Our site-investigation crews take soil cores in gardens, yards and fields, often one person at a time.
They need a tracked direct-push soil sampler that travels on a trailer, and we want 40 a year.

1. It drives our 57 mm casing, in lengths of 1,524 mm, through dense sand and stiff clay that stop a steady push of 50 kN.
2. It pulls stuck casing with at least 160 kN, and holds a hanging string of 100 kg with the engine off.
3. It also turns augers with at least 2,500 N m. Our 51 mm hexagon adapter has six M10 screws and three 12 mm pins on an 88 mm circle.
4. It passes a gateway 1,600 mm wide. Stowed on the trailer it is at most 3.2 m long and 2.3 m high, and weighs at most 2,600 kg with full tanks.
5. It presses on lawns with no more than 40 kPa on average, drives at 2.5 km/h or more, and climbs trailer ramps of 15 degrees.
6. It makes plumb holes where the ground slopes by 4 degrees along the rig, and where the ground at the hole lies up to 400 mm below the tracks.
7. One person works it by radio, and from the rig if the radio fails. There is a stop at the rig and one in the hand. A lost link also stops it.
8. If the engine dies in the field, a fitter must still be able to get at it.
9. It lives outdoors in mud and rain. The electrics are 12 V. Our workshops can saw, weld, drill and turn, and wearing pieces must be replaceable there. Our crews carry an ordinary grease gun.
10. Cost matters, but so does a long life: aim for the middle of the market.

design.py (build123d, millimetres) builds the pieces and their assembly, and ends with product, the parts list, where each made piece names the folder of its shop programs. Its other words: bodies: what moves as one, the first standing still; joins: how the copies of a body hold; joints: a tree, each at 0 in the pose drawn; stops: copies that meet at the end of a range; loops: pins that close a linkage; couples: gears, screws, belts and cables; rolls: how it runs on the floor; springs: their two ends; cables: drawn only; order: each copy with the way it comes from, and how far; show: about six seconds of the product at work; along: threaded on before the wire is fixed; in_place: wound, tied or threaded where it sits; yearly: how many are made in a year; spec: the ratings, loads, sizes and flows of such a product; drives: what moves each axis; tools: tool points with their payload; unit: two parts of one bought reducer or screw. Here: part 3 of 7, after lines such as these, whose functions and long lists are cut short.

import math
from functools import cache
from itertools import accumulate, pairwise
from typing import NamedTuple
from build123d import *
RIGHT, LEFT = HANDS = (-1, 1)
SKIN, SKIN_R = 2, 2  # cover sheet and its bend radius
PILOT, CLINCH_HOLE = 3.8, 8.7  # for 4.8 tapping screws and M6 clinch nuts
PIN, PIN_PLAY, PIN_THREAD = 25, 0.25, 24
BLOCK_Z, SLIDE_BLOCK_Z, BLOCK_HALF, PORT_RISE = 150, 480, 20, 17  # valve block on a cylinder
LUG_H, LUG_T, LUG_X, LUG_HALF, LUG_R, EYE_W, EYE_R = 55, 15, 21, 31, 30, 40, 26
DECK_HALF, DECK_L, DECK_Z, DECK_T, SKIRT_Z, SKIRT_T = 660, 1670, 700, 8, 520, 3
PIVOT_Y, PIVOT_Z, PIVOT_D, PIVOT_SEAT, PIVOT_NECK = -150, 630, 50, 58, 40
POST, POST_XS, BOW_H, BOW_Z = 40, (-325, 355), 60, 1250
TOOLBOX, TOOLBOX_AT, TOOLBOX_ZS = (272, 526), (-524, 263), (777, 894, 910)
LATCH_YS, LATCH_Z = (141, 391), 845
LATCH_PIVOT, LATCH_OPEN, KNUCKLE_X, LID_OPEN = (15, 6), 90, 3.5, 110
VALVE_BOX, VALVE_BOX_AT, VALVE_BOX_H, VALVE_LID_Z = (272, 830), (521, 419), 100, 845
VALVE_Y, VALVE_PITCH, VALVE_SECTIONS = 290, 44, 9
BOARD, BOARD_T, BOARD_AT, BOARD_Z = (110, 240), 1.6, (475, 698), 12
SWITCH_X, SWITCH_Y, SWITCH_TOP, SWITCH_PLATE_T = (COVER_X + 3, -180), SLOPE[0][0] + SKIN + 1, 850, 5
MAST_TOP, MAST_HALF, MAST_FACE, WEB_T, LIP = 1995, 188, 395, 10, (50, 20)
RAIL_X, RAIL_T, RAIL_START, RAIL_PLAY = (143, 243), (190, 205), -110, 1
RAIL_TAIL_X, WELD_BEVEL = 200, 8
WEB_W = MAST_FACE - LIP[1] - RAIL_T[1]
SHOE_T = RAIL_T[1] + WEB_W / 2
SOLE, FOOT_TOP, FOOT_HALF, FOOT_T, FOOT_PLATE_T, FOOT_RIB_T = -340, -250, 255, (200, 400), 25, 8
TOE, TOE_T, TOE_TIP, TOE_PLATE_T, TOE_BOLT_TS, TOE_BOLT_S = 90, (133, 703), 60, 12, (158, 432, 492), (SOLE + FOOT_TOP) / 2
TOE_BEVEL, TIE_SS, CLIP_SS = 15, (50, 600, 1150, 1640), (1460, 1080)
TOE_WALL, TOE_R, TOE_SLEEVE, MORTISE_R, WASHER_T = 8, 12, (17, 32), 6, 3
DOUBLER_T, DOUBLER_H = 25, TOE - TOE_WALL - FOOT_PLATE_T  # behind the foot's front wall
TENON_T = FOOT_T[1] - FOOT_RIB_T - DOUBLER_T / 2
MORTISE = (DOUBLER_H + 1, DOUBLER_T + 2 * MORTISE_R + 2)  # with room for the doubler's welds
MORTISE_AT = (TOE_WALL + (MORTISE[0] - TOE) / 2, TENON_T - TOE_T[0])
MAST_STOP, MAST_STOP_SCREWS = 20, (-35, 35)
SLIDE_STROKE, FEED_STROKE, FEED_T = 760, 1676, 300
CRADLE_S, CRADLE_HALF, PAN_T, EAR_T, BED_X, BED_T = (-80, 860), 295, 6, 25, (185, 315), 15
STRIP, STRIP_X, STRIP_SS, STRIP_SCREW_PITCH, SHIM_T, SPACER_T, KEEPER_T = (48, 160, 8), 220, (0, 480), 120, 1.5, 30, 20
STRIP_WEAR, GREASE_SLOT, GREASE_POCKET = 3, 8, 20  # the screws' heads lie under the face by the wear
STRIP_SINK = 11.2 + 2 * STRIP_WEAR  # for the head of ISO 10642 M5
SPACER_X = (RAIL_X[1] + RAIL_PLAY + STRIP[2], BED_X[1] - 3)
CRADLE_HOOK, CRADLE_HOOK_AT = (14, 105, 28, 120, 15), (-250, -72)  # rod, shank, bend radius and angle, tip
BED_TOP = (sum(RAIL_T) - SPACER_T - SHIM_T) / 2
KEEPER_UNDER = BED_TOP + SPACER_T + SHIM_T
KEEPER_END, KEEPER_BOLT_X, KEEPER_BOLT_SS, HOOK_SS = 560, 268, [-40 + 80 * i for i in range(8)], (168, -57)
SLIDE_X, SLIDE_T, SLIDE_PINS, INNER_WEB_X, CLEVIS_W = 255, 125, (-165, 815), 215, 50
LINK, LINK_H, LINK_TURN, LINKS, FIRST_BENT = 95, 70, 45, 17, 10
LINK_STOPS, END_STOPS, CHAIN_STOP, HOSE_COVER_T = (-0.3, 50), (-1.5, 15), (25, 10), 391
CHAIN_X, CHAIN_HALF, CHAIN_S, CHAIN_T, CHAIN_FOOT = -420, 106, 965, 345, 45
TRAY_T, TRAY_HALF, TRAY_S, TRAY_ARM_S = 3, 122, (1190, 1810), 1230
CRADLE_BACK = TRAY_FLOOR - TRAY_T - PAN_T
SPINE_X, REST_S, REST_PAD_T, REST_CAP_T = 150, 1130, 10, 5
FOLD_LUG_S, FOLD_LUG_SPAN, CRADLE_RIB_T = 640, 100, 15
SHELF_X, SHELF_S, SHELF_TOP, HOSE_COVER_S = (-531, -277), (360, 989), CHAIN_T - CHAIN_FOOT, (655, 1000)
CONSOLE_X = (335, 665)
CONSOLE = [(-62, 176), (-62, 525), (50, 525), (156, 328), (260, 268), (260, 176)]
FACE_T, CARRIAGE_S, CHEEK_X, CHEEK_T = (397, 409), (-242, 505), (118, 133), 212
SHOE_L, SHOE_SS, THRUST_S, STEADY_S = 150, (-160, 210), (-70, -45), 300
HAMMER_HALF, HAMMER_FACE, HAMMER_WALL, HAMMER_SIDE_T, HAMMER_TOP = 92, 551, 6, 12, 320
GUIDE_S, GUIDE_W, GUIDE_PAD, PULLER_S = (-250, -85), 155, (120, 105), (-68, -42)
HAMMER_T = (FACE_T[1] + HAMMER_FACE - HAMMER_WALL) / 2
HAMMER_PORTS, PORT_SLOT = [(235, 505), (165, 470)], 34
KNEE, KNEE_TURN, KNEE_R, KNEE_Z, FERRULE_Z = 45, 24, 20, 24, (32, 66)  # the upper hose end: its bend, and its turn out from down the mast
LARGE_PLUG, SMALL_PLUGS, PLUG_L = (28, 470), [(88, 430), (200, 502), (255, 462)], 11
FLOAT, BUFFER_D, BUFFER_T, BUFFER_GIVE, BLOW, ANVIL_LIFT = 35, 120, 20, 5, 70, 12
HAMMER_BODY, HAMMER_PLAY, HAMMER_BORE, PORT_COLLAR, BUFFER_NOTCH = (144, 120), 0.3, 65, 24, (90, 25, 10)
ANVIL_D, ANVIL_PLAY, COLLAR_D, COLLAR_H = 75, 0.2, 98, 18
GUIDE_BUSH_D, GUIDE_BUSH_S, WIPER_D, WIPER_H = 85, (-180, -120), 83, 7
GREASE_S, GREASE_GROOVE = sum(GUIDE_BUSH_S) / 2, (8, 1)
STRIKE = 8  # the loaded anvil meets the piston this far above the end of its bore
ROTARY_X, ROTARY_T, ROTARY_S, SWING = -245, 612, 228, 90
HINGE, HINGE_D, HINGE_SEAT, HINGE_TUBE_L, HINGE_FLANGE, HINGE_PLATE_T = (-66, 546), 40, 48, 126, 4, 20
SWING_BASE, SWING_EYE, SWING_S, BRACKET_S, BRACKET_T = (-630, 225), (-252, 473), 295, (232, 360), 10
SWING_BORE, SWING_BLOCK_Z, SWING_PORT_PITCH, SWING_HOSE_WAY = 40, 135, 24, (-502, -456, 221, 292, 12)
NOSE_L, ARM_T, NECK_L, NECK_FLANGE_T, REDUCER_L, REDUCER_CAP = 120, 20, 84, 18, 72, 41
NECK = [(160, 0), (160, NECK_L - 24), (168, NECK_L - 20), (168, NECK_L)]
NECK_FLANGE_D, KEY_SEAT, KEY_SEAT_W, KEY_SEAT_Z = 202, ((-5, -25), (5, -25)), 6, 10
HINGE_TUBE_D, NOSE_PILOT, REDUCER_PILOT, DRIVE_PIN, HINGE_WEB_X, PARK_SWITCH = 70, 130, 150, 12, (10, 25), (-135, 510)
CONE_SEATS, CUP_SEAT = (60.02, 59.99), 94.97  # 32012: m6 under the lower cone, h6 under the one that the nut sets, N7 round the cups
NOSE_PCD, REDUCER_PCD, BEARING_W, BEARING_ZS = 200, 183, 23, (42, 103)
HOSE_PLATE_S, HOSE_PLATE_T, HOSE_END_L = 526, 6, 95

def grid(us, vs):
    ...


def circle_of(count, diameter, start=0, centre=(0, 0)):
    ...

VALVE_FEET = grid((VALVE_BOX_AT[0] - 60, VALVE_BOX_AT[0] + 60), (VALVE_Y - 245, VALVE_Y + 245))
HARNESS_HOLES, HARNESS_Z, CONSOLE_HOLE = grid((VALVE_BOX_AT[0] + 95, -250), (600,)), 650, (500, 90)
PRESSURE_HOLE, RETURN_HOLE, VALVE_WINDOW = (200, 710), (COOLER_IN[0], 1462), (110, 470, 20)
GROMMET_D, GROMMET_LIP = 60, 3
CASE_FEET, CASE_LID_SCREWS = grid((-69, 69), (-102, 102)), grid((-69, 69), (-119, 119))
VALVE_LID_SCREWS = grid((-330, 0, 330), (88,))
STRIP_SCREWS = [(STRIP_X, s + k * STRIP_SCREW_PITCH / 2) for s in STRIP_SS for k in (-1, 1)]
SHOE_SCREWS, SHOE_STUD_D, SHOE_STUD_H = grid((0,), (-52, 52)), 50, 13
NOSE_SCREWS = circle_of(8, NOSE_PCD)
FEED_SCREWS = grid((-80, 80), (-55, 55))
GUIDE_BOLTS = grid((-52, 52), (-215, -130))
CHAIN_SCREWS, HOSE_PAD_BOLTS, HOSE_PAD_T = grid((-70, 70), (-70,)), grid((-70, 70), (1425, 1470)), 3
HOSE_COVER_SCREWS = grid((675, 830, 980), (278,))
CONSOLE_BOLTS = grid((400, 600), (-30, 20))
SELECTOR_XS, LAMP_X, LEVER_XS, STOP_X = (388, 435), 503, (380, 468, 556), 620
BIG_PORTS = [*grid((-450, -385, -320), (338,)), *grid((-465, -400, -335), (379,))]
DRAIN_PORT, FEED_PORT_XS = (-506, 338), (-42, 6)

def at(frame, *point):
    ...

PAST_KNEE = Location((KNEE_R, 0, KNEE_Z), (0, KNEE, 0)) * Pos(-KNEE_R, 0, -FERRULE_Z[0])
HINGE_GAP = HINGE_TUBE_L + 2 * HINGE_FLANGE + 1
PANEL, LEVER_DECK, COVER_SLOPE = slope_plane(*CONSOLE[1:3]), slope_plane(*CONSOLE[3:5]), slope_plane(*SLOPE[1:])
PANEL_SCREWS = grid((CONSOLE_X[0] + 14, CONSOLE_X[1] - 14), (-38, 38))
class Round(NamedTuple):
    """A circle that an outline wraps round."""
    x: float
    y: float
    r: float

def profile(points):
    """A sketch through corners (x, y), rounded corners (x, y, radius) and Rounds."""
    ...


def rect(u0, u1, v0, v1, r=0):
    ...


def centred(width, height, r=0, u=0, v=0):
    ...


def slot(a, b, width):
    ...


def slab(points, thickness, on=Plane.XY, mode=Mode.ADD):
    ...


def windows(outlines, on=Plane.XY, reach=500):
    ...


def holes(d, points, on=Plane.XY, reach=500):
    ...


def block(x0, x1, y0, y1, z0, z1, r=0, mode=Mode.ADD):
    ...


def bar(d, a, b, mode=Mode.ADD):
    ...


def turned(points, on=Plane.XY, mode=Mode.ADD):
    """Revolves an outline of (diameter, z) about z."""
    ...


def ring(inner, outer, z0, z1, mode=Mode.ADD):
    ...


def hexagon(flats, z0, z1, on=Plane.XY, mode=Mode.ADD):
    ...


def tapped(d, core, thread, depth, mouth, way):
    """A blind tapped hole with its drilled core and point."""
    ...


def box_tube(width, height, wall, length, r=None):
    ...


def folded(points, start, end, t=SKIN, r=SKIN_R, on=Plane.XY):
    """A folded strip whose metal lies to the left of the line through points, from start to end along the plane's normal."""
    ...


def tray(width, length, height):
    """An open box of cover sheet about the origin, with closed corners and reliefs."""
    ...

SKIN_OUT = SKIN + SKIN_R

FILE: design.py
@cache
def make_latch_lever():
    """Its hook snaps over the lid."""
    top, (y, z) = TOOLBOX_ZS[2] - LATCH_Z, LATCH_PIVOT
    with BuildPart() as part:
        slab([Round(y, z, 5.5), (top, 0.5), (top, -10), (top + 3, -10), (top + 3, 9, 6), (30, z + 5.5)], 66, Plane.YZ.offset(-33))
        block(-8.2, 8.2, 0, y + 7, 0, 20, mode=Mode.SUBTRACT)
        holes(4.1, [LATCH_PIVOT], Plane.YZ)
    return part.part


@cache
def make_valve_box():
    x0, y0 = VALVE_BOX_AT
    with BuildPart() as part:
        tray(*VALVE_BOX, VALVE_BOX_H)
        windows([centred(*VALVE_WINDOW, v=VALVE_Y - y0)])
        holes(9, [(x - x0, y - y0) for x, y in VALVE_FEET])
        holes(GROMMET_D, [(HARNESS_HOLES[0][0] - x0, HARNESS_HOLES[0][1] - y0)])
        holes(6.6, CASE_FEET, Plane((BOARD_AT[0] - x0, BOARD_AT[1] - y0, 0)))
        holes(PILOT, VALVE_LID_SCREWS, Plane.YZ.offset(VALVE_BOX[0] / 2), 5)
    return part.part


@cache
def make_valve_box_lid():
    with BuildPart() as part:
        tray(VALVE_BOX[0] + 2 * SKIN + 1, VALVE_BOX[1] + 2 * SKIN + 2, 68)
        holes(5.5, [(y, VALVE_LID_Z - DECK_Z - z) for y, z in VALVE_LID_SCREWS], Plane.YZ.offset(VALVE_BOX[0] / 2), 8)
    return part.part


# ---------------------------------------------------------------- Cradle
PAN_FLOOR, BED_UNDER = CRADLE_BACK + PAN_T, BED_TOP - BED_T


@cache
def make_cradle_pan():
    with BuildPart() as part:
        folded([(-CRADLE_HALF, BED_UNDER), (-CRADLE_HALF, CRADLE_BACK), (CRADLE_HALF, CRADLE_BACK), (CRADLE_HALF, BED_UNDER)],
               -CRADLE_S[1], -CRADLE_S[0], PAN_T, 8, Plane.XZ)
        holes(PIN + 0.3, [(SLIDE_PINS[1], SLIDE_T)], Plane.YZ)
        windows([rect(-150, 150, 120, 500, 60)])  # hose way
    return part.part


@cache
def make_cradle_web():
    with BuildPart() as part:
        slab(rect(*CRADLE_S, PAN_FLOOR, BED_UNDER), PAN_T)
        holes(PIN + 0.3, [(SLIDE_PINS[1], SLIDE_T)])
        windows([centred(90, 70, 10, SLIDE_PINS[1] - SLIDE_BLOCK_Z, PAN_FLOOR)])
    return part.part


@cache
def make_cradle_rib():
    with BuildPart() as part:
        slab(rect(-INNER_WEB_X, INNER_WEB_X, PAN_FLOOR, BED_UNDER), CRADLE_RIB_T)
        holes(44, grid((-100, 100), (115,)))
    return part.part


@cache
def make_cradle_bed():
    with BuildPart() as part:
        slab(rect(*BED_X, *CRADLE_S), BED_T)
        holes(5, STRIP_SCREWS)
    return part.part


KEEPER_BOLTS = grid((KEEPER_BOLT_X,), KEEPER_BOLT_SS)
SIDE_SCREW_HOLE, NIPPLE_THREAD = (14, 17), 8  # thread and drilled depth


@cache
def make_keeper_spacer():
    inner, outer = SPACER_X
    with BuildPart() as part:
        slab(rect(inner, outer, CRADLE_S[0], KEEPER_END), SPACER_T)
        holes(16, KEEPER_BOLTS)
        for _, s in STRIP_SCREWS:
            tapped(5, 4.2, *SIDE_SCREW_HOLE, (inner, s, SPACER_T / 2), (1, 0, 0))
        for s in STRIP_SS:
            tapped(8, 6.8, NIPPLE_THREAD, outer - inner + 1, (outer, s, SPACER_T / 2), (-1, 0, 0))  # grease way
    return part.part


@cache
def make_keeper_shim():
    with BuildPart() as part:
        slab(rect(*SPACER_X, CRADLE_S[0], KEEPER_END), SHIM_T)
        holes(17.5, KEEPER_BOLTS)
    return part.part


@cache
def make_keeper():
    with BuildPart() as part:
        slab(rect(MAST_HALF + 5, BED_X[1], CRADLE_S[0], KEEPER_END, 8), KEEPER_T)
        holes(17.5, KEEPER_BOLTS)
        holes(5, STRIP_SCREWS)
    return part.part


@cache
def make_keeper_hook():
    top, edge = KEEPER_UNDER + KEEPER_T, BED_X[1] + 0.5
    with BuildPart() as part:
        slab([(MAST_HALF + 8, top), (edge, top), (edge, BED_TOP), (edge + 12, BED_TOP), (edge + 12, top + 23, 24), (270, top + 23), (MAST_HALF + 8, top + 6)], 15)
    return part.part


def bronze_strip(width):
    slab(centred(width, STRIP[1], 3), STRIP[2])
    with Locations(*[(0, k * STRIP_SCREW_PITCH / 2, STRIP[2]) for k in (-1, 1)]):
        CounterSinkHole(2.75, STRIP_SINK / 2, counter_sink_angle=90)


@cache
def make_wear_strip():  # its slot leads grease from the side strip across the rail's bare face
    with BuildPart() as part:
        bronze_strip(STRIP[0])
        windows([slot((GREASE_SLOT / 2 + 10 - STRIP[0] / 2, 0), (STRIP[0], 0), GREASE_SLOT)])
    return part.part


@cache
def make_side_strip():  # guides the rail's edge; its grease pocket is wider than that edge
    with BuildPart() as part:
        bronze_strip(SPACER_T - 0.4)
        holes(GREASE_POCKET, [(0, 0)])
    return part.part


@cache
def make_cradle_hook():
    d, shank, radius, angle, tip = CRADLE_HOOK
    with BuildPart() as part:
        with BuildLine(Plane.YZ) as path:
            Line((0, 0), (0, -shank))
            bend = JernArc((0, -shank), (0, -1), radius, angle)
            PolarLine(bend @ 1, tip, angle - 90)
        sweep(Face(Wire.make_circle(d / 2)), path.line)
    return part.part


@cache
def make_cradle_ear():
    with BuildPart() as part:
        slab([Round(0, 0, 68), (-80, -10, 15), (-80, 150), (150, 150, 20), (190, 100, 20), (165, 30, 20)], EAR_T)
        holes(PIVOT_NECK, [(0, 0)])
    return part.part


@cache
def make_cradle_lug():  # stands on two ribs, which take the fold cylinder's thrust off the pan's floor
    toe = FOLD_LUG_SPAN + CRADLE_RIB_T
    with BuildPart() as part:
        slab([(-LUG_HALF, 0), (toe, 0), (toe, 10), Round(0, LUG_H, LUG_R)], LUG_T)
        holes(PIN, [(0, LUG_H)])
    return part.part


SPINE_S = FOLD_LUG_S + CRADLE_RIB_T / 2


@cache
def make_cradle_spine():
    with BuildPart() as part:
        box_tube(POST, POST, 3, TRAY_ARM_S + 30 - SPINE_S)
    return part.part


@cache
def make_tray_arm():
    with BuildPart() as part:
        box_tube(60, POST, 3, SPINE_X + POST / 2 - CHAIN_X + TRAY_HALF)
    return part.part


FIXED_END_S = CHAIN_S + (2 * FIRST_BENT + 3 - LINKS) * LINK

TRAY_RIB_SS, TRAY_H = (1285, 1400, 1495), 62


@cache
def make_chain_tray():
    with BuildPart() as part:
        folded([(-TRAY_HALF, TRAY_H), (-TRAY_HALF, -TRAY_T), (TRAY_HALF, -TRAY_T), (TRAY_HALF, TRAY_H)], -TRAY_S[1], -TRAY_S[0], TRAY_T, 3, Plane.XZ)
        holes(9, [(x, s + FIXED_END_S) for x, s in CHAIN_SCREWS])
    return part.part


@cache
def make_tray_cover():
    with BuildPart() as part:
        folded([(TRAY_S[0] - 4, -15), (TRAY_S[0] - 4, 0), (TRAY_RIB_SS[-1], 0)], -TRAY_HALF, TRAY_HALF, TRAY_T, 3, Plane.YZ)
        holes(6.6, HOSE_PAD_BOLTS)
    return part.part


@cache
def make_hose_pad():  # keeps the hoses off the cover's edge
    with BuildPart() as part:
        slab(rect(-95, 95, 1410, TRAY_RIB_SS[-1] + 3, 5), HOSE_PAD_T)
        holes(6.6, HOSE_PAD_BOLTS)
    return part.part


@cache
def make_tray_rib():
    with BuildPart() as part:
        slab([(-TRAY_HALF, 0), (TRAY_HALF, 0), (TRAY_HALF, 20, 3), (-TRAY_HALF, 20, 3)], TRAY_T)
    return part.part


def link_plates(half):
    for x in (-half, half - 3):
        slab(slot((0, 0), (LINK, 0), LINK_H), 3, Plane.YZ.offset(x))


def link_rivets(ys):
    for hand, y in grid(HANDS, ys):
        turned([(0, -9), (14, -9), (20, -6.5), (12, -6.5), (12, 0.3), (20, 0.3), (14, 3), (0, 3)], Plane((hand * CHAIN_HALF, y, 0), z_dir=(hand, 0, 0)))


@cache
def make_outer_link():
    with BuildPart() as part:
        link_plates(CHAIN_HALF)
        holes(12.2, [(0, 0), (LINK, 0)], Plane.YZ)
        for z in (-LINK_H / 2, LINK_H / 2 - 4):
            block(3 - CHAIN_HALF, CHAIN_HALF - 3, LINK / 2 - 15, LINK / 2 + 15, z, z + 4)
        with Locations(*[Location((hand * (CHAIN_HALF + 1), y, z), (0, 90, 0)) for hand in HANDS for pin_y in (0, LINK) for y, z in circle_of(3, 46, 90, (pin_y, 0))]):
            Cylinder(5, 3)  # stop rivets
    return part.part


@cache
def make_inner_link():
    with BuildPart() as part:
        link_plates(CHAIN_HALF - 3.5)
        link_rivets((0, LINK))
        bar(10, (5 - CHAIN_HALF, LINK / 2, -26), (CHAIN_HALF - 5, LINK / 2, -26))
    return part.part


@cache
def make_chain_end():
    half = CHAIN_HALF - 3.5
    with BuildPart() as part:
        for x in (-half, half - 3):
            slab([Round(0, 0, LINK_H / 2 - 2), (-90, -20), (-90, -CHAIN_FOOT), (-45, -CHAIN_FOOT)], 3, Plane.YZ.offset(x))
        block(-half, half, -90, -50, -CHAIN_FOOT, 4 - CHAIN_FOOT)
        link_rivets((0,))
        holes(9, CHAIN_SCREWS)
    return part.part


# ---------------------------------------------------------------- Console
@cache
def make_console_arm():
    with BuildPart() as part:
        box_tube(60, POST, 3, CONSOLE_X[1] - 40 - CRADLE_HALF)
    return part.part


@cache
def make_console_plate():
    with BuildPart() as part:
        slab(rect(CONSOLE_X[0] + 35, CONSOLE_X[1] - 35, -50, 255, 12), 10)
        holes(8, CONSOLE_BOLTS)
        holes(GROMMET_D, [CONSOLE_HOLE])
    return part.part


@cache
def make_console_body():
    """Front, back and bottom; the desk closes it."""
    with BuildPart() as part:
        folded([(CONSOLE[1][0], CONSOLE[1][1] - SKIN), CONSOLE[0], CONSOLE[5], (CONSOLE[4][0], CONSOLE[4][1] - 3)], CONSOLE_X[0] + SKIN, CONSOLE_X[1] - SKIN, on=Plane.YZ)
        holes(9, CONSOLE_BOLTS)
        holes(GROMMET_D, [CONSOLE_HOLE])
    return part.part


@cache
def make_console_desk():
    with BuildPart() as part:
        folded(CONSOLE[4:0:-1], CONSOLE_X[0] + SKIN, CONSOLE_X[1] - SKIN, on=Plane.YZ)
        windows([rect(CONSOLE_X[0] + 26, CONSOLE_X[1] - 26, -42, 42, 6)], PANEL, 5)
        holes(PILOT, PANEL_SCREWS, PANEL, 5)
        holes(22.5, grid((*LEVER_XS, STOP_X), (0,)), LEVER_DECK, 5)  # IEC 60947-5-1, 22 mm
    return part.part


@cache
def make_console_side():
    with BuildPart() as part:
        slab([p if i in (1, 4) else (*p, SKIN_OUT) for i, p in enumerate(CONSOLE)], SKIN)
    return part.part


@cache
def make_console_panel():
    with BuildPart() as part:
        slab(rect(*CONSOLE_X, -55, 53, 4), SKIN)
        holes(5.5, PANEL_SCREWS)
        holes(22.5, grid((*SELECTOR_XS, LAMP_X), (0,)))  # IEC 60947-5-1, 22 mm
    return part.part


STEM = [(0, -32), (20, -32), (20, -14), (22, -14), (22, 0)]


@cache
def make_selector_switch():
    with BuildPart() as part:
        turned([*STEM, (42, 0), (42, 6), (36, 10), (0, 10)])
        block(-5, 5, -19, 19, 10, 24, 3)
    return part.part


@cache
def make_warning_lamp():
    with BuildPart() as part:
        turned([*STEM, (29, 0), (29, 3), (18, 4), (16, 11), (8, 14), (0, 14)])
    return part.part


@cache
def make_stop_button():
    with BuildPart() as part:
        turned([*STEM, (30, 0), (30, 12), (20, 12), (20, 22), (40, 22), (40, 30), (28, 36), (0, 37)])
    return part.part


@cache
def make_joystick():
    with BuildPart() as part:
        turned([*STEM, (50, 0), (50, 22), (44, 40), (22, 56), (14, 60), (14, 76), (28, 82), (34, 106), (30, 111), (0, 112)])
    return part.part


@cache
def make_master_switch():  # its studs lie under an insulating rear cover
    with BuildPart() as part:
        turned([(0, -75), (56, -75), (56, -SWITCH_PLATE_T), (22, -SWITCH_PLATE_T), (22, 14), (16, 14), (16, 22), (0, 22)])
        block(-10, 10, -3, 3, 22, 50, 2)  # key
    return part.part


@cache
def make_jump_post():
    with BuildPart() as part:
        turned([*STEM, (36, 0), (36, 8), (24, 10), (22, 36), (0, 38)])
        ring(0, 20, -64, -32)  # boot
    return part.part


@cache
def make_breaker():
    with BuildPart() as part:
        turned([*STEM, (28, 0), (28, 5), (14, 7), (12, 18), (0, 18)])
    return part.part


# ---------------------------------------------------------------- Mast and foot
@cache
def make_mast_web():
    """Bevelled on its inner face, so that the welds to lip and rail go through its whole thickness."""
    with BuildPart() as part:
        slab(rect(FOOT_TOP, MAST_TOP, -WEB_W / 2, WEB_W / 2), WEB_T)
        chamfer(part.edges().filter_by(Axis.X).group_by(Axis.Z)[-1], WELD_BEVEL)
        holes(40, grid((215, 850, 1485), (0,)))  # grease gun to the shoes
        holes(8, grid((MAST_TOP - MAST_STOP,), MAST_STOP_SCREWS))
    return part.part


@cache
def make_mast_lip():
    with BuildPart() as part:
        slab(centred(*LIP, 3), MAST_TOP - FOOT_TOP)
    return part.part


@cache
def make_mast_rail():
    """Its tail bears the lower shoes down to the foot."""
    inner, outer = RAIL_X
    with BuildPart() as part:
        slab([(inner, FOOT_TOP), (RAIL_TAIL_X, FOOT_TOP), (RAIL_TAIL_X, RAIL_START, 20), (outer, RAIL_START, 5), (outer, MAST_TOP), (inner, MAST_TOP)], RAIL_T[1] - RAIL_T[0])
    return part.part


@cache
def make_mast_tie():
    with BuildPart() as part:
        slab(centred(2 * RAIL_X[0], 300), 10)
        windows([centred(150, 170, 50)])
    return part.part


@cache
def make_mast_stop():  # keeps the carriage in while its cylinder is off; it stands above the shoes' highest place
    with BuildPart() as part:
        Box(MAST_STOP, MAST_STOP, 110)
        holes(9, grid((0,), MAST_STOP_SCREWS), Plane.YZ)
    return part.part


@cache
def make_foot_plate():
    """Reaches past the rails, the mast's tension flange, so that they are welded to it all round."""
    with BuildPart() as part:
        slab(rect(-FOOT_HALF, FOOT_HALF, RAIL_T[0] - 10, FOOT_T[1]), FOOT_PLATE_T)
        holes(50, [(0, FEED_T)])
    return part.part


RIB_S, RIB_X = (SOLE, FOOT_TOP - FOOT_PLATE_T), 81


@cache
def make_foot_wall():
    with BuildPart() as part:
        slab(rect(-FOOT_HALF, FOOT_HALF, *RIB_S), FOOT_RIB_T)
    return part.part


@cache
def make_foot_doubler():  # its ends pass through the toe plates and stand on the toes' floors, which so bear a rod pull directly
    half = FOOT_HALF + TOE_PLATE_T + TOE - TOE_WALL - 1
    with BuildPart() as part:
        slab(rect(-half, half, RIB_S[1] - DOUBLER_H, RIB_S[1], 5), DOUBLER_T)
    return part.part


@cache
def make_foot_rib():
    (low, top), rear, front = RIB_S, FOOT_T[0] + FOOT_RIB_T, FOOT_T[1] - FOOT_RIB_T
    with BuildPart() as part:
        slab([(low, rear), (top, rear), (top, front - DOUBLER_T), (top - DOUBLER_H, front - DOUBLER_T), (top - DOUBLER_H, front), (low, front)], FOOT_RIB_T)
    return part.part


@cache
def make_foot_web():
    with BuildPart() as part:
        slab(rect(RIB_X + FOOT_RIB_T, FOOT_HALF, *RIB_S), FOOT_RIB_T)
    return part.part


@cache
def make_toe_plate():
    with BuildPart() as part:
        slab(rect(SOLE, FOOT_TOP, SLIDE_T - 10, 540, 4), TOE_PLATE_T)
        holes(17.5, grid((TOE_BOLT_S,), TOE_BOLT_TS))
        windows([rect(RIB_S[1] - DOUBLER_H - 0.4, RIB_S[1], TENON_T - DOUBLER_T / 2 - 0.4, TENON_T + DOUBLER_T / 2)])  # for the foot doubler
    return part.part


@cache
def make_slide_lug():
    with BuildPart() as part:
        slab([(FOOT_HALF - 45, SOLE + 50), (FOOT_HALF, SOLE + 10), (FOOT_HALF, FOOT_TOP + 2), Round(SLIDE_X, SLIDE_PINS[0], 30), (FOOT_HALF - 45, FOOT_TOP + 20)], 20)
        holes(PIN, [(SLIDE_X, SLIDE_PINS[0])])
    return part.part


@cache
def make_left_toe():
    """Its bolts are tightened with the foot standing on it; the faces that they clamp are blasted and only zinc-primed."""
    with BuildPart() as part:
        box_tube(TOE, TOE, TOE_WALL, TOE_T[1] - TOE_T[0], TOE_R)
        holes(TOE_SLEEVE[1], [(0, t - TOE_T[0]) for t in TOE_BOLT_TS], Plane.YZ)
        windows([centred(*MORTISE, MORTISE_R, *MORTISE_AT)], Plane.YZ.offset(-TOE / 2), TOE_R + 1)  # for the foot doubler
    return part.part


@cache
def make_right_toe():
    with BuildPart() as part:
        mirror(make_left_toe(), Plane.YZ)
    return part.part


@cache
def make_toe_sleeve():  # keeps the bolt from crushing the tube
    with BuildPart() as part:
        ring(*TOE_SLEEVE, 0, TOE)
    return part.part


@cache
def make_toe_tip():
    """Sawn from bar, along z from the toe's inner side; y runs out along the toe."""
    with BuildPart() as part:
        slab(centred(TOE, TOE_TIP, 10), TOE)
        split(bisect_by=Plane(Location((0, -TOE_TIP / 2, TOE), (-TOE_BEVEL, 0, 0))), keep=Keep.BOTTOM)
    return part.part


# ---------------------------------------------------------------- Carriage and hammer
@cache
def make_carriage_plate():
    with BuildPart() as part:
        slab(rect(-MAST_HALF, MAST_HALF, *CARRIAGE_S, 6), FACE_T[1] - FACE_T[0])
        holes(12, grid((-112, 112), (-30, 100)))
    return part.part


@cache
def make_carriage_cheek():
    with BuildPart() as part:
        slab([(CARRIAGE_S[0], FACE_T[0]), (CARRIAGE_S[0], CHEEK_T), (HAMMER_TOP, CHEEK_T), (CARRIAGE_S[1], FACE_T[0] - 25), (CARRIAGE_S[1], FACE_T[0])], CHEEK_X[1] - CHEEK_X[0])
        holes(SHOE_STUD_D + 0.4, grid(SHOE_SS, (SHOE_T,)))
        holes(12, [(s + u, SHOE_T + v) for s in SHOE_SS for u, v in SHOE_SCREWS])
        holes(90, [(45, SHOE_T)])
    return part.part


@cache
def make_thrust_plate():
    with BuildPart() as part:
        slab(rect(-CHEEK_X[0], CHEEK_X[0], CHEEK_T, FACE_T[0]), THRUST_S[1] - THRUST_S[0])
        windows([[Round(0, FEED_T, 62), (53, FEED_T + 76, 4), (-66, FEED_T + 76, 4)]])
        holes(16, [(x, FEED_T + v) for x, v in FEED_SCREWS])
    return part.part


@cache
def make_steady_plate():
    with BuildPart() as part:
        slab(rect(-CHEEK_X[0], CHEEK_X[0], CHEEK_T, FACE_T[0]), 12)
        windows([[Round(0, FEED_T, 61), (53, FEED_T + 76, 4), (-66, FEED_T + 76, 4)]])
    return part.part


SHOE_PLAY, SHOE_SIDE_PLAY, SHOE_SHIM_T = 1.5, 0.5, 2
SHOE_W, SHOE_SEAT, SHOE_R, SHOE_RECESS = MAST_HALF - WEB_T - CHEEK_X[1] - SHOE_SIDE_PLAY - SHOE_SHIM_T, 21.5, 8, 26
SHOE_BORE = SHOE_STUD_D + 0.2


@cache
def make_shoe_stud():  # takes the shoe's load off its screws
    with BuildPart() as part:
        ring(0, SHOE_STUD_D, CHEEK_X[0] - CHEEK_X[1], SHOE_STUD_H)
    return part.part


@cache
def make_slide_shoe():  # its chamfers clear the mast's welds
    half = (WEB_W - SHOE_PLAY) / 2
    with BuildPart() as part:
        slab(centred(SHOE_L, 2 * half, SHOE_R), SHOE_W)
        windows([[(k * half, SHOE_W - WELD_BEVEL), (k * half, SHOE_W), (k * (half - WELD_BEVEL), SHOE_W)] for k in (-1, 1)], Plane.YZ)
        with Locations(*[(u, v, SHOE_W) for u, v in SHOE_SCREWS]):
            CounterBoreHole(6.5, SHOE_RECESS / 2, SHOE_W - SHOE_SEAT)
        holes(SHOE_BORE, [(0, 0)])
    return part.part


@cache
def make_shoe_shim():  # cut from 0.5 to 4 mm sheet to suit the mast as welded
    with BuildPart() as part:
        slab(centred(SHOE_L, SHOE_L, SHOE_R), SHOE_SHIM_T)
        holes(13.5, SHOE_SCREWS)
        holes(SHOE_STUD_D + 1, [(0, 0)])
    return part.part


@cache
def make_carriage_wiper():
    with BuildPart() as part:
        slab(centred(280, 22, 2), 8)
    return part.part


CELL_HALF = (HAMMER_HALF - HAMMER_SIDE_T, HAMMER_T - FACE_T[1])
CELL_T = (FACE_T[1], HAMMER_FACE - HAMMER_WALL)
PORT_SLOTS = [((s, t), (s + FLOAT + BUFFER_GIVE, t)) for s, t in HAMMER_PORTS]


@cache
def make_hammer_housing():
    """The housing's face; it leaves a step on each side plate for the weld."""
    with BuildPart() as part:
        slab(rect(HAMMER_WALL - HAMMER_HALF, HAMMER_HALF - HAMMER_WALL, CARRIAGE_S[0], HAMMER_TOP), HAMMER_WALL)
        holes(13.5, GUIDE_BOLTS)
    return part.part


@cache
def make_housing_side_right():
    with BuildPart() as part:
        slab(rect(CARRIAGE_S[0], HAMMER_TOP, *CELL_T), HAMMER_SIDE_T)
        windows([slot(*ends, PORT_SLOT) for ends in PORT_SLOTS])
        holes(22, [LARGE_PLUG])  # M22 x 1.5
        holes(14, SMALL_PLUGS)  # M14 x 1.5
    return part.part


@cache
def make_housing_side_left():
    with BuildPart() as part:
        slab(rect(CARRIAGE_S[0], HAMMER_TOP, *CELL_T), HAMMER_SIDE_T)
        holes(24, [(GREASE_S, HAMMER_T)])  # grease gun to the anvil guide
    return part.part


# Four liners stand between the anvil guide and the top plate, and slide out once the guide is off.
# They are faced from 10 mm plate to suit the housing as welded
LINER_T, LINER_S = CELL_HALF[0] - HAMMER_BODY[0] / 2 - HAMMER_PLAY, (GUIDE_S[1], HAMMER_TOP - 0.5)


@cache
def make_side_liner():
    with BuildPart() as part:
        slab(rect(*LINER_S, CELL_T[0] + 0.25, CELL_T[1] - 0.25), LINER_T)
        windows([slot(*ends, PORT_SLOT) for ends in PORT_SLOTS])
    return part.part


@cache
def make_face_liner():  # its notch lets the buffer bulge
    width, depth, r = BUFFER_NOTCH
    with BuildPart() as part:
        slab(rect(*LINER_S, -HAMMER_BODY[0] / 2, HAMMER_BODY[0] / 2), LINER_T)
        windows([centred(2 * depth, width, r, u=LINER_S[1])])
    return part.part


@cache
def make_hammer_cap():
    with BuildPart() as part:
        folded([(76, HAMMER_FACE), (76, HAMMER_FACE + 42), (-76, HAMMER_FACE + 42), (-76, HAMMER_FACE)], -HAMMER_TOP, -205, 4, 4, Plane.XZ)
    return part.part


@cache
def make_puller_lug():
    """The rod puller hangs on one at each side of the housing, behind its lip."""
    (low, ledge), (back, front) = PULLER_S, CELL_T
    with BuildPart() as part:
        slab([(low, back), (ledge, back), (ledge, front - 14, 2), (ledge + 6, front - 14), (ledge + 6, front, 4), (low, front)], 20)
    return part.part


@cache
def make_hammer_top_plate():
    with BuildPart() as part:
        slab([(-110, FACE_T[1]), (102, FACE_T[1]), (102, 610, 8), Round(*HINGE, 62)], HINGE_PLATE_T)
        holes(HINGE_D, [HINGE])
    return part.part


HINGE_SCREW, HINGE_GREASE_L = (HINGE[0], HINGE[1] - 32), 78


@cache
def make_hinge_plate():
    with BuildPart() as part:
        slab([(-150, FACE_T[1]), (HINGE_WEB_X[1] + 8, FACE_T[1]), (HINGE_WEB_X[1] + 8, 530, 10), Round(*HINGE, 45), Round(*PARK_SWITCH, 20)], HINGE_PLATE_T)
        holes(HINGE_D, [HINGE])
        holes(8, [HINGE_SCREW])
        holes(18, [PARK_SWITCH])  # M18 x 1
    return part.part


@cache
def make_hinge_web():  # ties the hinge plate to the hammer's top plate
    with BuildPart() as part:
        slab(rect(0, HINGE_GAP, 440, 520), HINGE_WEB_X[1] - HINGE_WEB_X[0])
    return part.part


@cache
def make_park_switch():  # looks at the neck flange across 3 mm while the rotary head is parked
    with BuildPart() as part:
        turned([(0, 0), (18, 0), (18, 40), (14, 42), (14, 60), (0, 60)])
    return part.part


GUARD_POST, GUARD_S, GUARD_T = (HAMMER_HALF + 15, HAMMER_FACE - 15), (115, 182), 12


@cache
def make_guard_post():
    with BuildPart() as part:
        ring(0, 30, 0, GUARD_S[1] - GUARD_S[0])
    return part.part


@cache
def make_head_guard():
    with BuildPart() as part:
        slab([(-212, 652, 6), (-170, 650, 20), (HAMMER_HALF + 3, 564, 5), (HAMMER_HALF + 3, 518, 4), (135, 518, 8), (155, 594, 4), (118, 598, 20), (-175, 686, 20), (-212, 686, 6)], GUARD_T)
    return part.part


COLLAR_S = (GUIDE_S[1] - ANVIL_LIFT - COLLAR_H, GUIDE_S[1] - ANVIL_LIFT)


@cache
def make_anvil_guide():
    """Its flared mouth leads the drive cap in; wiper and bush are pressed in from above."""
    (low, top), seat, throat = GUIDE_S, GUIDE_BUSH_S[0], ANVIL_D + 2
    with BuildPart() as part:
        block(-GUIDE_W / 2, GUIDE_W / 2, -CELL_HALF[1], CELL_HALF[1] - 1, CARRIAGE_S[0], top)
        slab(centred(*GUIDE_PAD), CARRIAGE_S[0] - low, Plane.XY.offset(low))
        turned([(0, low), (throat + 6, low), (throat, low + 5), (throat, seat - WIPER_H), (WIPER_D, seat - WIPER_H), (WIPER_D, seat), (GUIDE_BUSH_D, seat),
                (GUIDE_BUSH_D, COLLAR_S[0] - 1), (GUIDE_BUSH_D + 1, COLLAR_S[0]), (COLLAR_D + 2, COLLAR_S[0]), (COLLAR_D + 2, top), (0, top)], mode=Mode.SUBTRACT)
        for x, s in GUIDE_BOLTS:
            tapped(12, 10.2, 22, 27, (x, -CELL_HALF[1], s), (0, 1, 0))
        tapped(8, 6.8, NIPPLE_THREAD, (GUIDE_W - ANVIL_D) / 2, (GUIDE_W / 2, 0, GREASE_S), (-1, 0, 0))  # grease way
    return part.part


@cache
def make_guide_bush():  # grease goes round its outer groove and through a hole into the inner one
    (low, top), (width, depth), seat = GUIDE_BUSH_S, GREASE_GROOVE, GUIDE_BUSH_D + 0.09
    with BuildPart() as part:
        turned([(ANVIL_D, low), (seat - 1, low), (seat, low + 2), (seat, top), (ANVIL_D + 2, top), (ANVIL_D, top - 1)])
        for d in (ANVIL_D, seat):
            ring(d - 2 * depth, d + 2 * depth, GREASE_S - width / 2, GREASE_S + width / 2, Mode.SUBTRACT)
        bar(4, (0, 0, GREASE_S), (0, seat, GREASE_S), Mode.SUBTRACT)
    return part.part


@cache
def make_anvil_wiper():
    with BuildPart() as part:
        turned([(ANVIL_D - ANVIL_PLAY, 0), (WIPER_D, 0), (WIPER_D, WIPER_H), (ANVIL_D + 3, WIPER_H), (ANVIL_D - ANVIL_PLAY, 1)])
    return part.part


PISTON_S, PISTON_LAND = GUIDE_S[1] + 20, (40, 90)


@cache
def make_anvil():  # its land fills bush and wiper over the whole lift, the buffer's give included; its coned socket takes the drive cap of 57 mm casing
    (under, over), low, face = COLLAR_S, GUIDE_S[0] + 4, PISTON_S + STRIKE - ANVIL_LIFT
    land, floor = ANVIL_D - ANVIL_PLAY, low + 30
    outline = [(0, floor), (58, floor, 5), (58, low + 8), (64, low), (land - 2, low), (land, low + 1), (land, under, 5), (COLLAR_D - 1, under), (COLLAR_D, under + 0.5),
               (COLLAR_D, over - 0.5), (COLLAR_D - 1, over), (61, over, 10), (61, face - 2), (57, face), (0, face)]
    with BuildPart() as part:
        revolve(Plane.XZ * profile([(d / 2, *rest) for d, *rest in outline]), Axis.Z)
    return part.part


@cache
def make_hammer_body():
    """Cylinder, valve and gas head, drawn together by four tie rods."""
    low, top = GUIDE_S[1], HAMMER_TOP - BUFFER_T - FLOAT
    with BuildPart() as part:
        slab(centred(*HAMMER_BODY, 12), top - 16 - low, Plane.XY.offset(low))
        ring(0, BUFFER_D - 2, top - 16, top)
        for x, y in grid((-54, 54), (-42, 42)):
            hexagon(27, top - 16, top - 1, Plane((x, y, 0)))
        turned([(0, low), (82, low), (62, low + 10), (62, PISTON_LAND[0]), (HAMMER_BORE, PISTON_LAND[0]), (HAMMER_BORE, PISTON_LAND[1] + BLOW),
                (62, PISTON_LAND[1] + BLOW), (62, top - 22), (0, top - 22)], mode=Mode.SUBTRACT)
        holes(22, [(HAMMER_T - t, s) for s, t in HAMMER_PORTS], Plane.YZ.offset(-HAMMER_BODY[0] / 2), 18)
    return part.part


@cache
def make_hammer_piston():
    with BuildPart() as part:
        turned([(0, PISTON_S), (61.9, PISTON_S), (61.9, PISTON_LAND[0]), *[(HAMMER_BORE - 0.1, s) for s in PISTON_LAND], (61.9, PISTON_LAND[1]), (61.9, 170), (0, 170)])
    return part.part


@cache
def make_hammer_buffer():  # bears 23 kN before the stop does, twice what the rig's weight can push
    with BuildPart() as part:
        ring(42, BUFFER_D, 0, BUFFER_T)
    return part.part


@cache
def make_buffer_stop():  # takes the push once the rubber has given a quarter
    with BuildPart() as part:
        ring(0, 35, BUFFER_GIVE, BUFFER_T)
    return part.part


# ---------------------------------------------------------------- Swing bracket and hose shelf
BRACKET_SEAT = [(-MAST_HALF, t) for t in FACE_T]  # welded to the carriage plate's edge as well as to its face
BRACKET_BACK = [Round(*SWING_BASE, 30), (-590, 184), (-337, 184, 6), (-337, 270, 6), (-MAST_HALF - 4, 270), (-MAST_HALF - 4, FACE_T[0], 3), *BRACKET_SEAT, (-115, FACE_T[1])]


@cache
def make_bracket_cheek():
    with BuildPart() as part:
        slab([*BRACKET_BACK, (-115, 422), (-228, 445, 12), (-228, 308, 10), (-374, 308, 10), (-374, 220, 20), (-572, 222, 30)], BRACKET_T)
        holes(PIN, [SWING_BASE])
    return part.part


@cache
def make_bracket_plate():
    with BuildPart() as part:
        slab([*BRACKET_BACK, (-115, 445), (-205, 445), (-612, 312, 70)], BRACKET_T)
        holes(PIN, [SWING_BASE])
        holes(24, [(-500, 322)])
        windows([rect(*SWING_HOSE_WAY)])  # the cylinder's hoses swing with it in here
    return part.part


BRACKET_RIB_T = 60


@cache
def make_bracket_rib():  # carries the auger's reaction from the bracket into the carriage
    with BuildPart() as part:
        slab([(-270, 285, 10), (-MAST_HALF - 14, 285), (-MAST_HALF - 14, FACE_T[0], 12), *BRACKET_SEAT, (60, FACE_T[1]), (60, 425), (-100, 452), (-195, 452),
              (-270, 422, 10)], BRACKET_RIB_T)
    return part.part


@cache
def make_bracket_back():
    with BuildPart() as part:
        folded([(-590, 187), (-340, 187), (-340, 273), (-195, 273), (-195, 405)], BRACKET_T - BRACKET_S[1], -BRACKET_S[0] - BRACKET_T, 4, 4, Plane.XZ)
    return part.part


@cache
def make_bracket_front():  # its end is folded down onto the bracket's back, and closes the box against twisting
    with BuildPart() as part:
        folded([(-578, 191), (-578, 212), (-367, 212), (-367, 301), (-221, 301), (-221, 405)], BRACKET_T - BRACKET_S[1], -BRACKET_S[0] - BRACKET_T, 4, 4, Plane.XZ)
    return part.part


@cache
def make_hose_shelf():
    with BuildPart() as part:
        folded([(SHELF_X[1], 260), (SHELF_X[1], SHELF_TOP), (SHELF_X[0], SHELF_TOP), (SHELF_X[0], 230)], -SHELF_S[1], -SHELF_S[0], 3, 3, Plane.XZ)
        holes(6.6, HOSE_COVER_SCREWS, Plane.YZ.offset(CHAIN_X))
        windows([rect(-512, -468, 680, 850, 12)])  # for the swing cylinder's hoses
        holes(9, [(CHAIN_X + x, CHAIN_S + s) for x, s in CHAIN_SCREWS])
    return part.part


@cache
def make_hose_plate():
    with BuildPart() as part:
        slab([(SHELF_X[0] + 6, SHELF_TOP), (SHELF_X[1] - 6, SHELF_TOP), (SHELF_X[1] - 6, 412, 6), (SHELF_X[0] - 4, 412, 6)], HOSE_PLATE_T)
        holes(22.5, BIG_PORTS)
        holes(14.5, [DRAIN_PORT])
    return part.part


@cache
def make_hose_cover():
    with BuildPart() as part:
        folded([(SHELF_X[0], 268), (SHELF_X[0], HOSE_COVER_T), (SHELF_X[1], HOSE_COVER_T), (SHELF_X[1], 268)], -HOSE_COVER_S[1], -HOSE_COVER_S[0], on=Plane.XZ)
        holes(6.6, HOSE_COVER_SCREWS, Plane.YZ.offset(CHAIN_X))
    return part.part


@cache
def make_chain_stop():  # lies over the first link, so that the standing chain can't fall forward
    with BuildPart() as part:
        slab(centred(*CHAIN_STOP), 2 * CHAIN_HALF + 4, Plane.XY.offset(-2))
    return part.part


@cache
def fitting(thread, stud, bent):
    """A 24 degree cone adapter with its hose end and ferrule; a bent one leaves along x, 2 x thread above its seat."""
    rise = 2 * thread
    with BuildPart() as part:
        ring(0, thread, -stud, 0)
        hexagon(thread + 5, 0, 8)
        ring(0, thread - 2, 8, 11)
        hexagon(thread + 5, 11, thread + 2)
        if bent:
            revolve(Plane.XY.offset(thread + 2) * Face(Wire.make_circle(0.33 * thread)), Axis((thread - 2, 0, thread + 2), (0, 1, 0)), 90)
            bar(thread + 3, (thread - 2, 0, rise), (2.5 * thread, 0, rise))
        else:
            ring(0, 0.7 * thread, thread + 2, thread + 10)
            ring(0, thread + 3, thread + 10, 3 * thread)
    return part.part


def make_bulkhead_elbow():
    return fitting(22, 40, True)


def make_small_elbow():
    return fitting(14, 30, True)


def make_port_elbow():
    return fitting(22, 14, True)


@cache
def make_port_fitting():
    """A long adapter: its hexagon stands outside the hammer's housing."""
    with BuildPart() as part:
        add(fitting(22, 14 + PORT_COLLAR, False))
        ring(0, 27, -PORT_COLLAR, 0)
    return part.part


@cache
def make_hammer_elbow():  # leads the upper hose under the swinging fork and its pin, wherever the hammer floats
    with BuildPart() as part:
        add(make_port_fitting())
        split(bisect_by=Plane.XY.offset(KNEE_Z), keep=Keep.BOTTOM)
        revolve(Plane.XY.offset(KNEE_Z) * Face(Wire.make_circle(7.5)), Axis((KNEE_R, 0, KNEE_Z), (0, 1, 0)), KNEE)
        bar(25, *[at(PAST_KNEE, 0, 0, z) for z in FERRULE_Z])
    return part.part


def make_drain_fitting():
    return fitting(14, 10, True)


def make_swing_elbow():
    return make_drain_fitting()


@cache
def make_hose_end():
    """Screws onto the back of a bulkhead union."""
    with BuildPart() as part:
        hexagon(27, -44, -27)
        turned([(0, -44), (16, -44), (16, -50), (25, -50), (25, -HOSE_END_L), (0, -HOSE_END_L)])
        ring(0, 22, -40, -27, Mode.SUBTRACT)
    return part.part


@cache
def make_bleed_plug():
    with BuildPart() as part:
        turned([(0, -10), (14, -10), (14, 20), (17, 20), (17, 29), (14, 31), (0, 31)])
        hexagon(19, 0, 17)
    return part.part


@cache
def make_hose_tie():
    hoses = [Round(0, 0, 60), Round(-11, -72, 11), Round(11, -72, 11)]
    with BuildPart() as part:
        slab([Round(x, y, r + 1.5) for x, y, r in hoses], 12)
        windows([hoses])
    return part.part

# ---------------------------------------------------------------- Rotary head, along z from its face
@cache
def make_swing_arm():
    middle = (ROTARY_X, ROTARY_T)
    with BuildPart() as part:
        slab([Round(*middle, 112), Round(*SWING_EYE, 30), Round(*HINGE, 52)], ARM_T)
        holes(NOSE_PILOT, [middle])
        holes(HINGE_TUBE_D + 0.4, [HINGE])
        holes(PIN, [SWING_EYE])
        holes(11, NOSE_SCREWS, Plane((*middle, 0)))
    return part.part


TO_HINGE = Vector(HINGE[0] - ROTARY_X, ROTARY_T - HINGE[1])


@cache
def make_arm_web():  # makes an I-beam of the swing arm and the neck flange
    end = TO_HINGE.length - HINGE_TUBE_D / 2
    with BuildPart() as part:
        slab([*[(d / 2, z) for d, z in NECK], (end, NECK_L), (end, 0)], ARM_T, Plane.XZ.offset(-ARM_T / 2))
        windows([rect(0, REDUCER_PCD / 2 + 8, NECK_L - 8, NECK_L + 8, 4)], Plane.XZ)  # clears the tip of a reducer screw
    return part.part


FORK_X, FORK_S = SWING_EYE[0] + 32, ROTARY_S + NOSE_L + ARM_T - BRACKET_S[1] + BRACKET_S[0] + BRACKET_T
FORK_BAR, FORK_T = 35, SWING_EYE[1] - 10


@cache
def make_fork_web():
    with BuildPart() as part:
        slab(centred(FORK_BAR, FORK_BAR), ROTARY_S + NOSE_L - FORK_S)
    return part.part


@cache
def make_fork_lug():
    with BuildPart() as part:
        slab([Round(*SWING_EYE, 26), (FORK_X + FORK_BAR, FORK_T), (FORK_X + FORK_BAR, FORK_T + FORK_BAR - 6)], BRACKET_T)
        holes(PIN, [SWING_EYE])
    return part.part


@cache
def make_hinge_tube():
    with BuildPart() as part:
        ring(HINGE_SEAT, HINGE_TUBE_D, 0, HINGE_TUBE_L)
    return part.part


@cache
def make_hinge_bush():
    seat = HINGE_SEAT + 0.08
    with BuildPart() as part:
        turned([(HINGE_D, -35), (seat - 1, -35), (seat, -33.5), (seat, 0), (66, 0), (66, HINGE_FLANGE), (HINGE_D + 2, HINGE_FLANGE), (HINGE_D, HINGE_FLANGE - 1)])
    return part.part


@cache
def make_hinge_pin():
    d, tip = HINGE_D - PIN_PLAY, 1 - HINGE_GAP - 2 * HINGE_PLATE_T
    with BuildPart() as part:
        turned([(0, tip), (d - 4, tip), (d, tip + 2), (d, 0), (82, 0), (82, 7), (80, 8), (0, 8)])
        holes(9, [(0, HINGE[1] - HINGE_SCREW[1])])
        tapped(8, 6.8, NIPPLE_THREAD, HINGE_GREASE_L, (0, 0, 8), (0, 0, -1))
        bar(4, (0, 0, 12 - HINGE_GREASE_L), (0, d, 12 - HINGE_GREASE_L), Mode.SUBTRACT)  # opens between the bushes
    return part.part


@cache
def make_neck_tube():
    with BuildPart() as part:
        turned([(140, 0), *NECK, (152, NECK_L), (152, NECK_L - 4), (140, NECK_L - 10)])
    return part.part


@cache
def make_neck_flange():
    """Reaches on to the hinge tube. The reducer's seat is faced after welding."""
    hinge_centre = (TO_HINGE.X, TO_HINGE.Y)
    with BuildPart() as part:
        slab([Round(0, 0, NECK_FLANGE_D / 2), Round(*hinge_centre, 50)], ARM_T)
        ring(0, NECK_FLANGE_D + 4, NECK_FLANGE_T, ARM_T, Mode.SUBTRACT)
        holes(REDUCER_PILOT, [(0, 0)])
        holes(HINGE_TUBE_D + 0.4, [hinge_centre])
        holes(8, circle_of(16, REDUCER_PCD))
    return part.part


@cache
def make_bearing_nose():
    lower, upper = BEARING_ZS
    top, seat, pilot = upper + BEARING_W, CUP_SEAT, NOSE_PILOT - 0.1
    with BuildPart() as part:
        turned([(114, 0), (172, 0), (176, 2), (176, NOSE_L - 18), (222, NOSE_L - 18), (224, NOSE_L - 17), (224, NOSE_L), (pilot, NOSE_L), (pilot, top - 1), (128, top),
                (96, top), (seat, top - 0.5), (seat, upper), (87, upper), (87, lower + BEARING_W), (seat, lower + BEARING_W), (seat, lower + 0.5), (96, lower),
                (100, lower), (100, 31), (101, 30), (112, 30), (112, 1)])
        holes(10, NOSE_SCREWS)
    return part.part
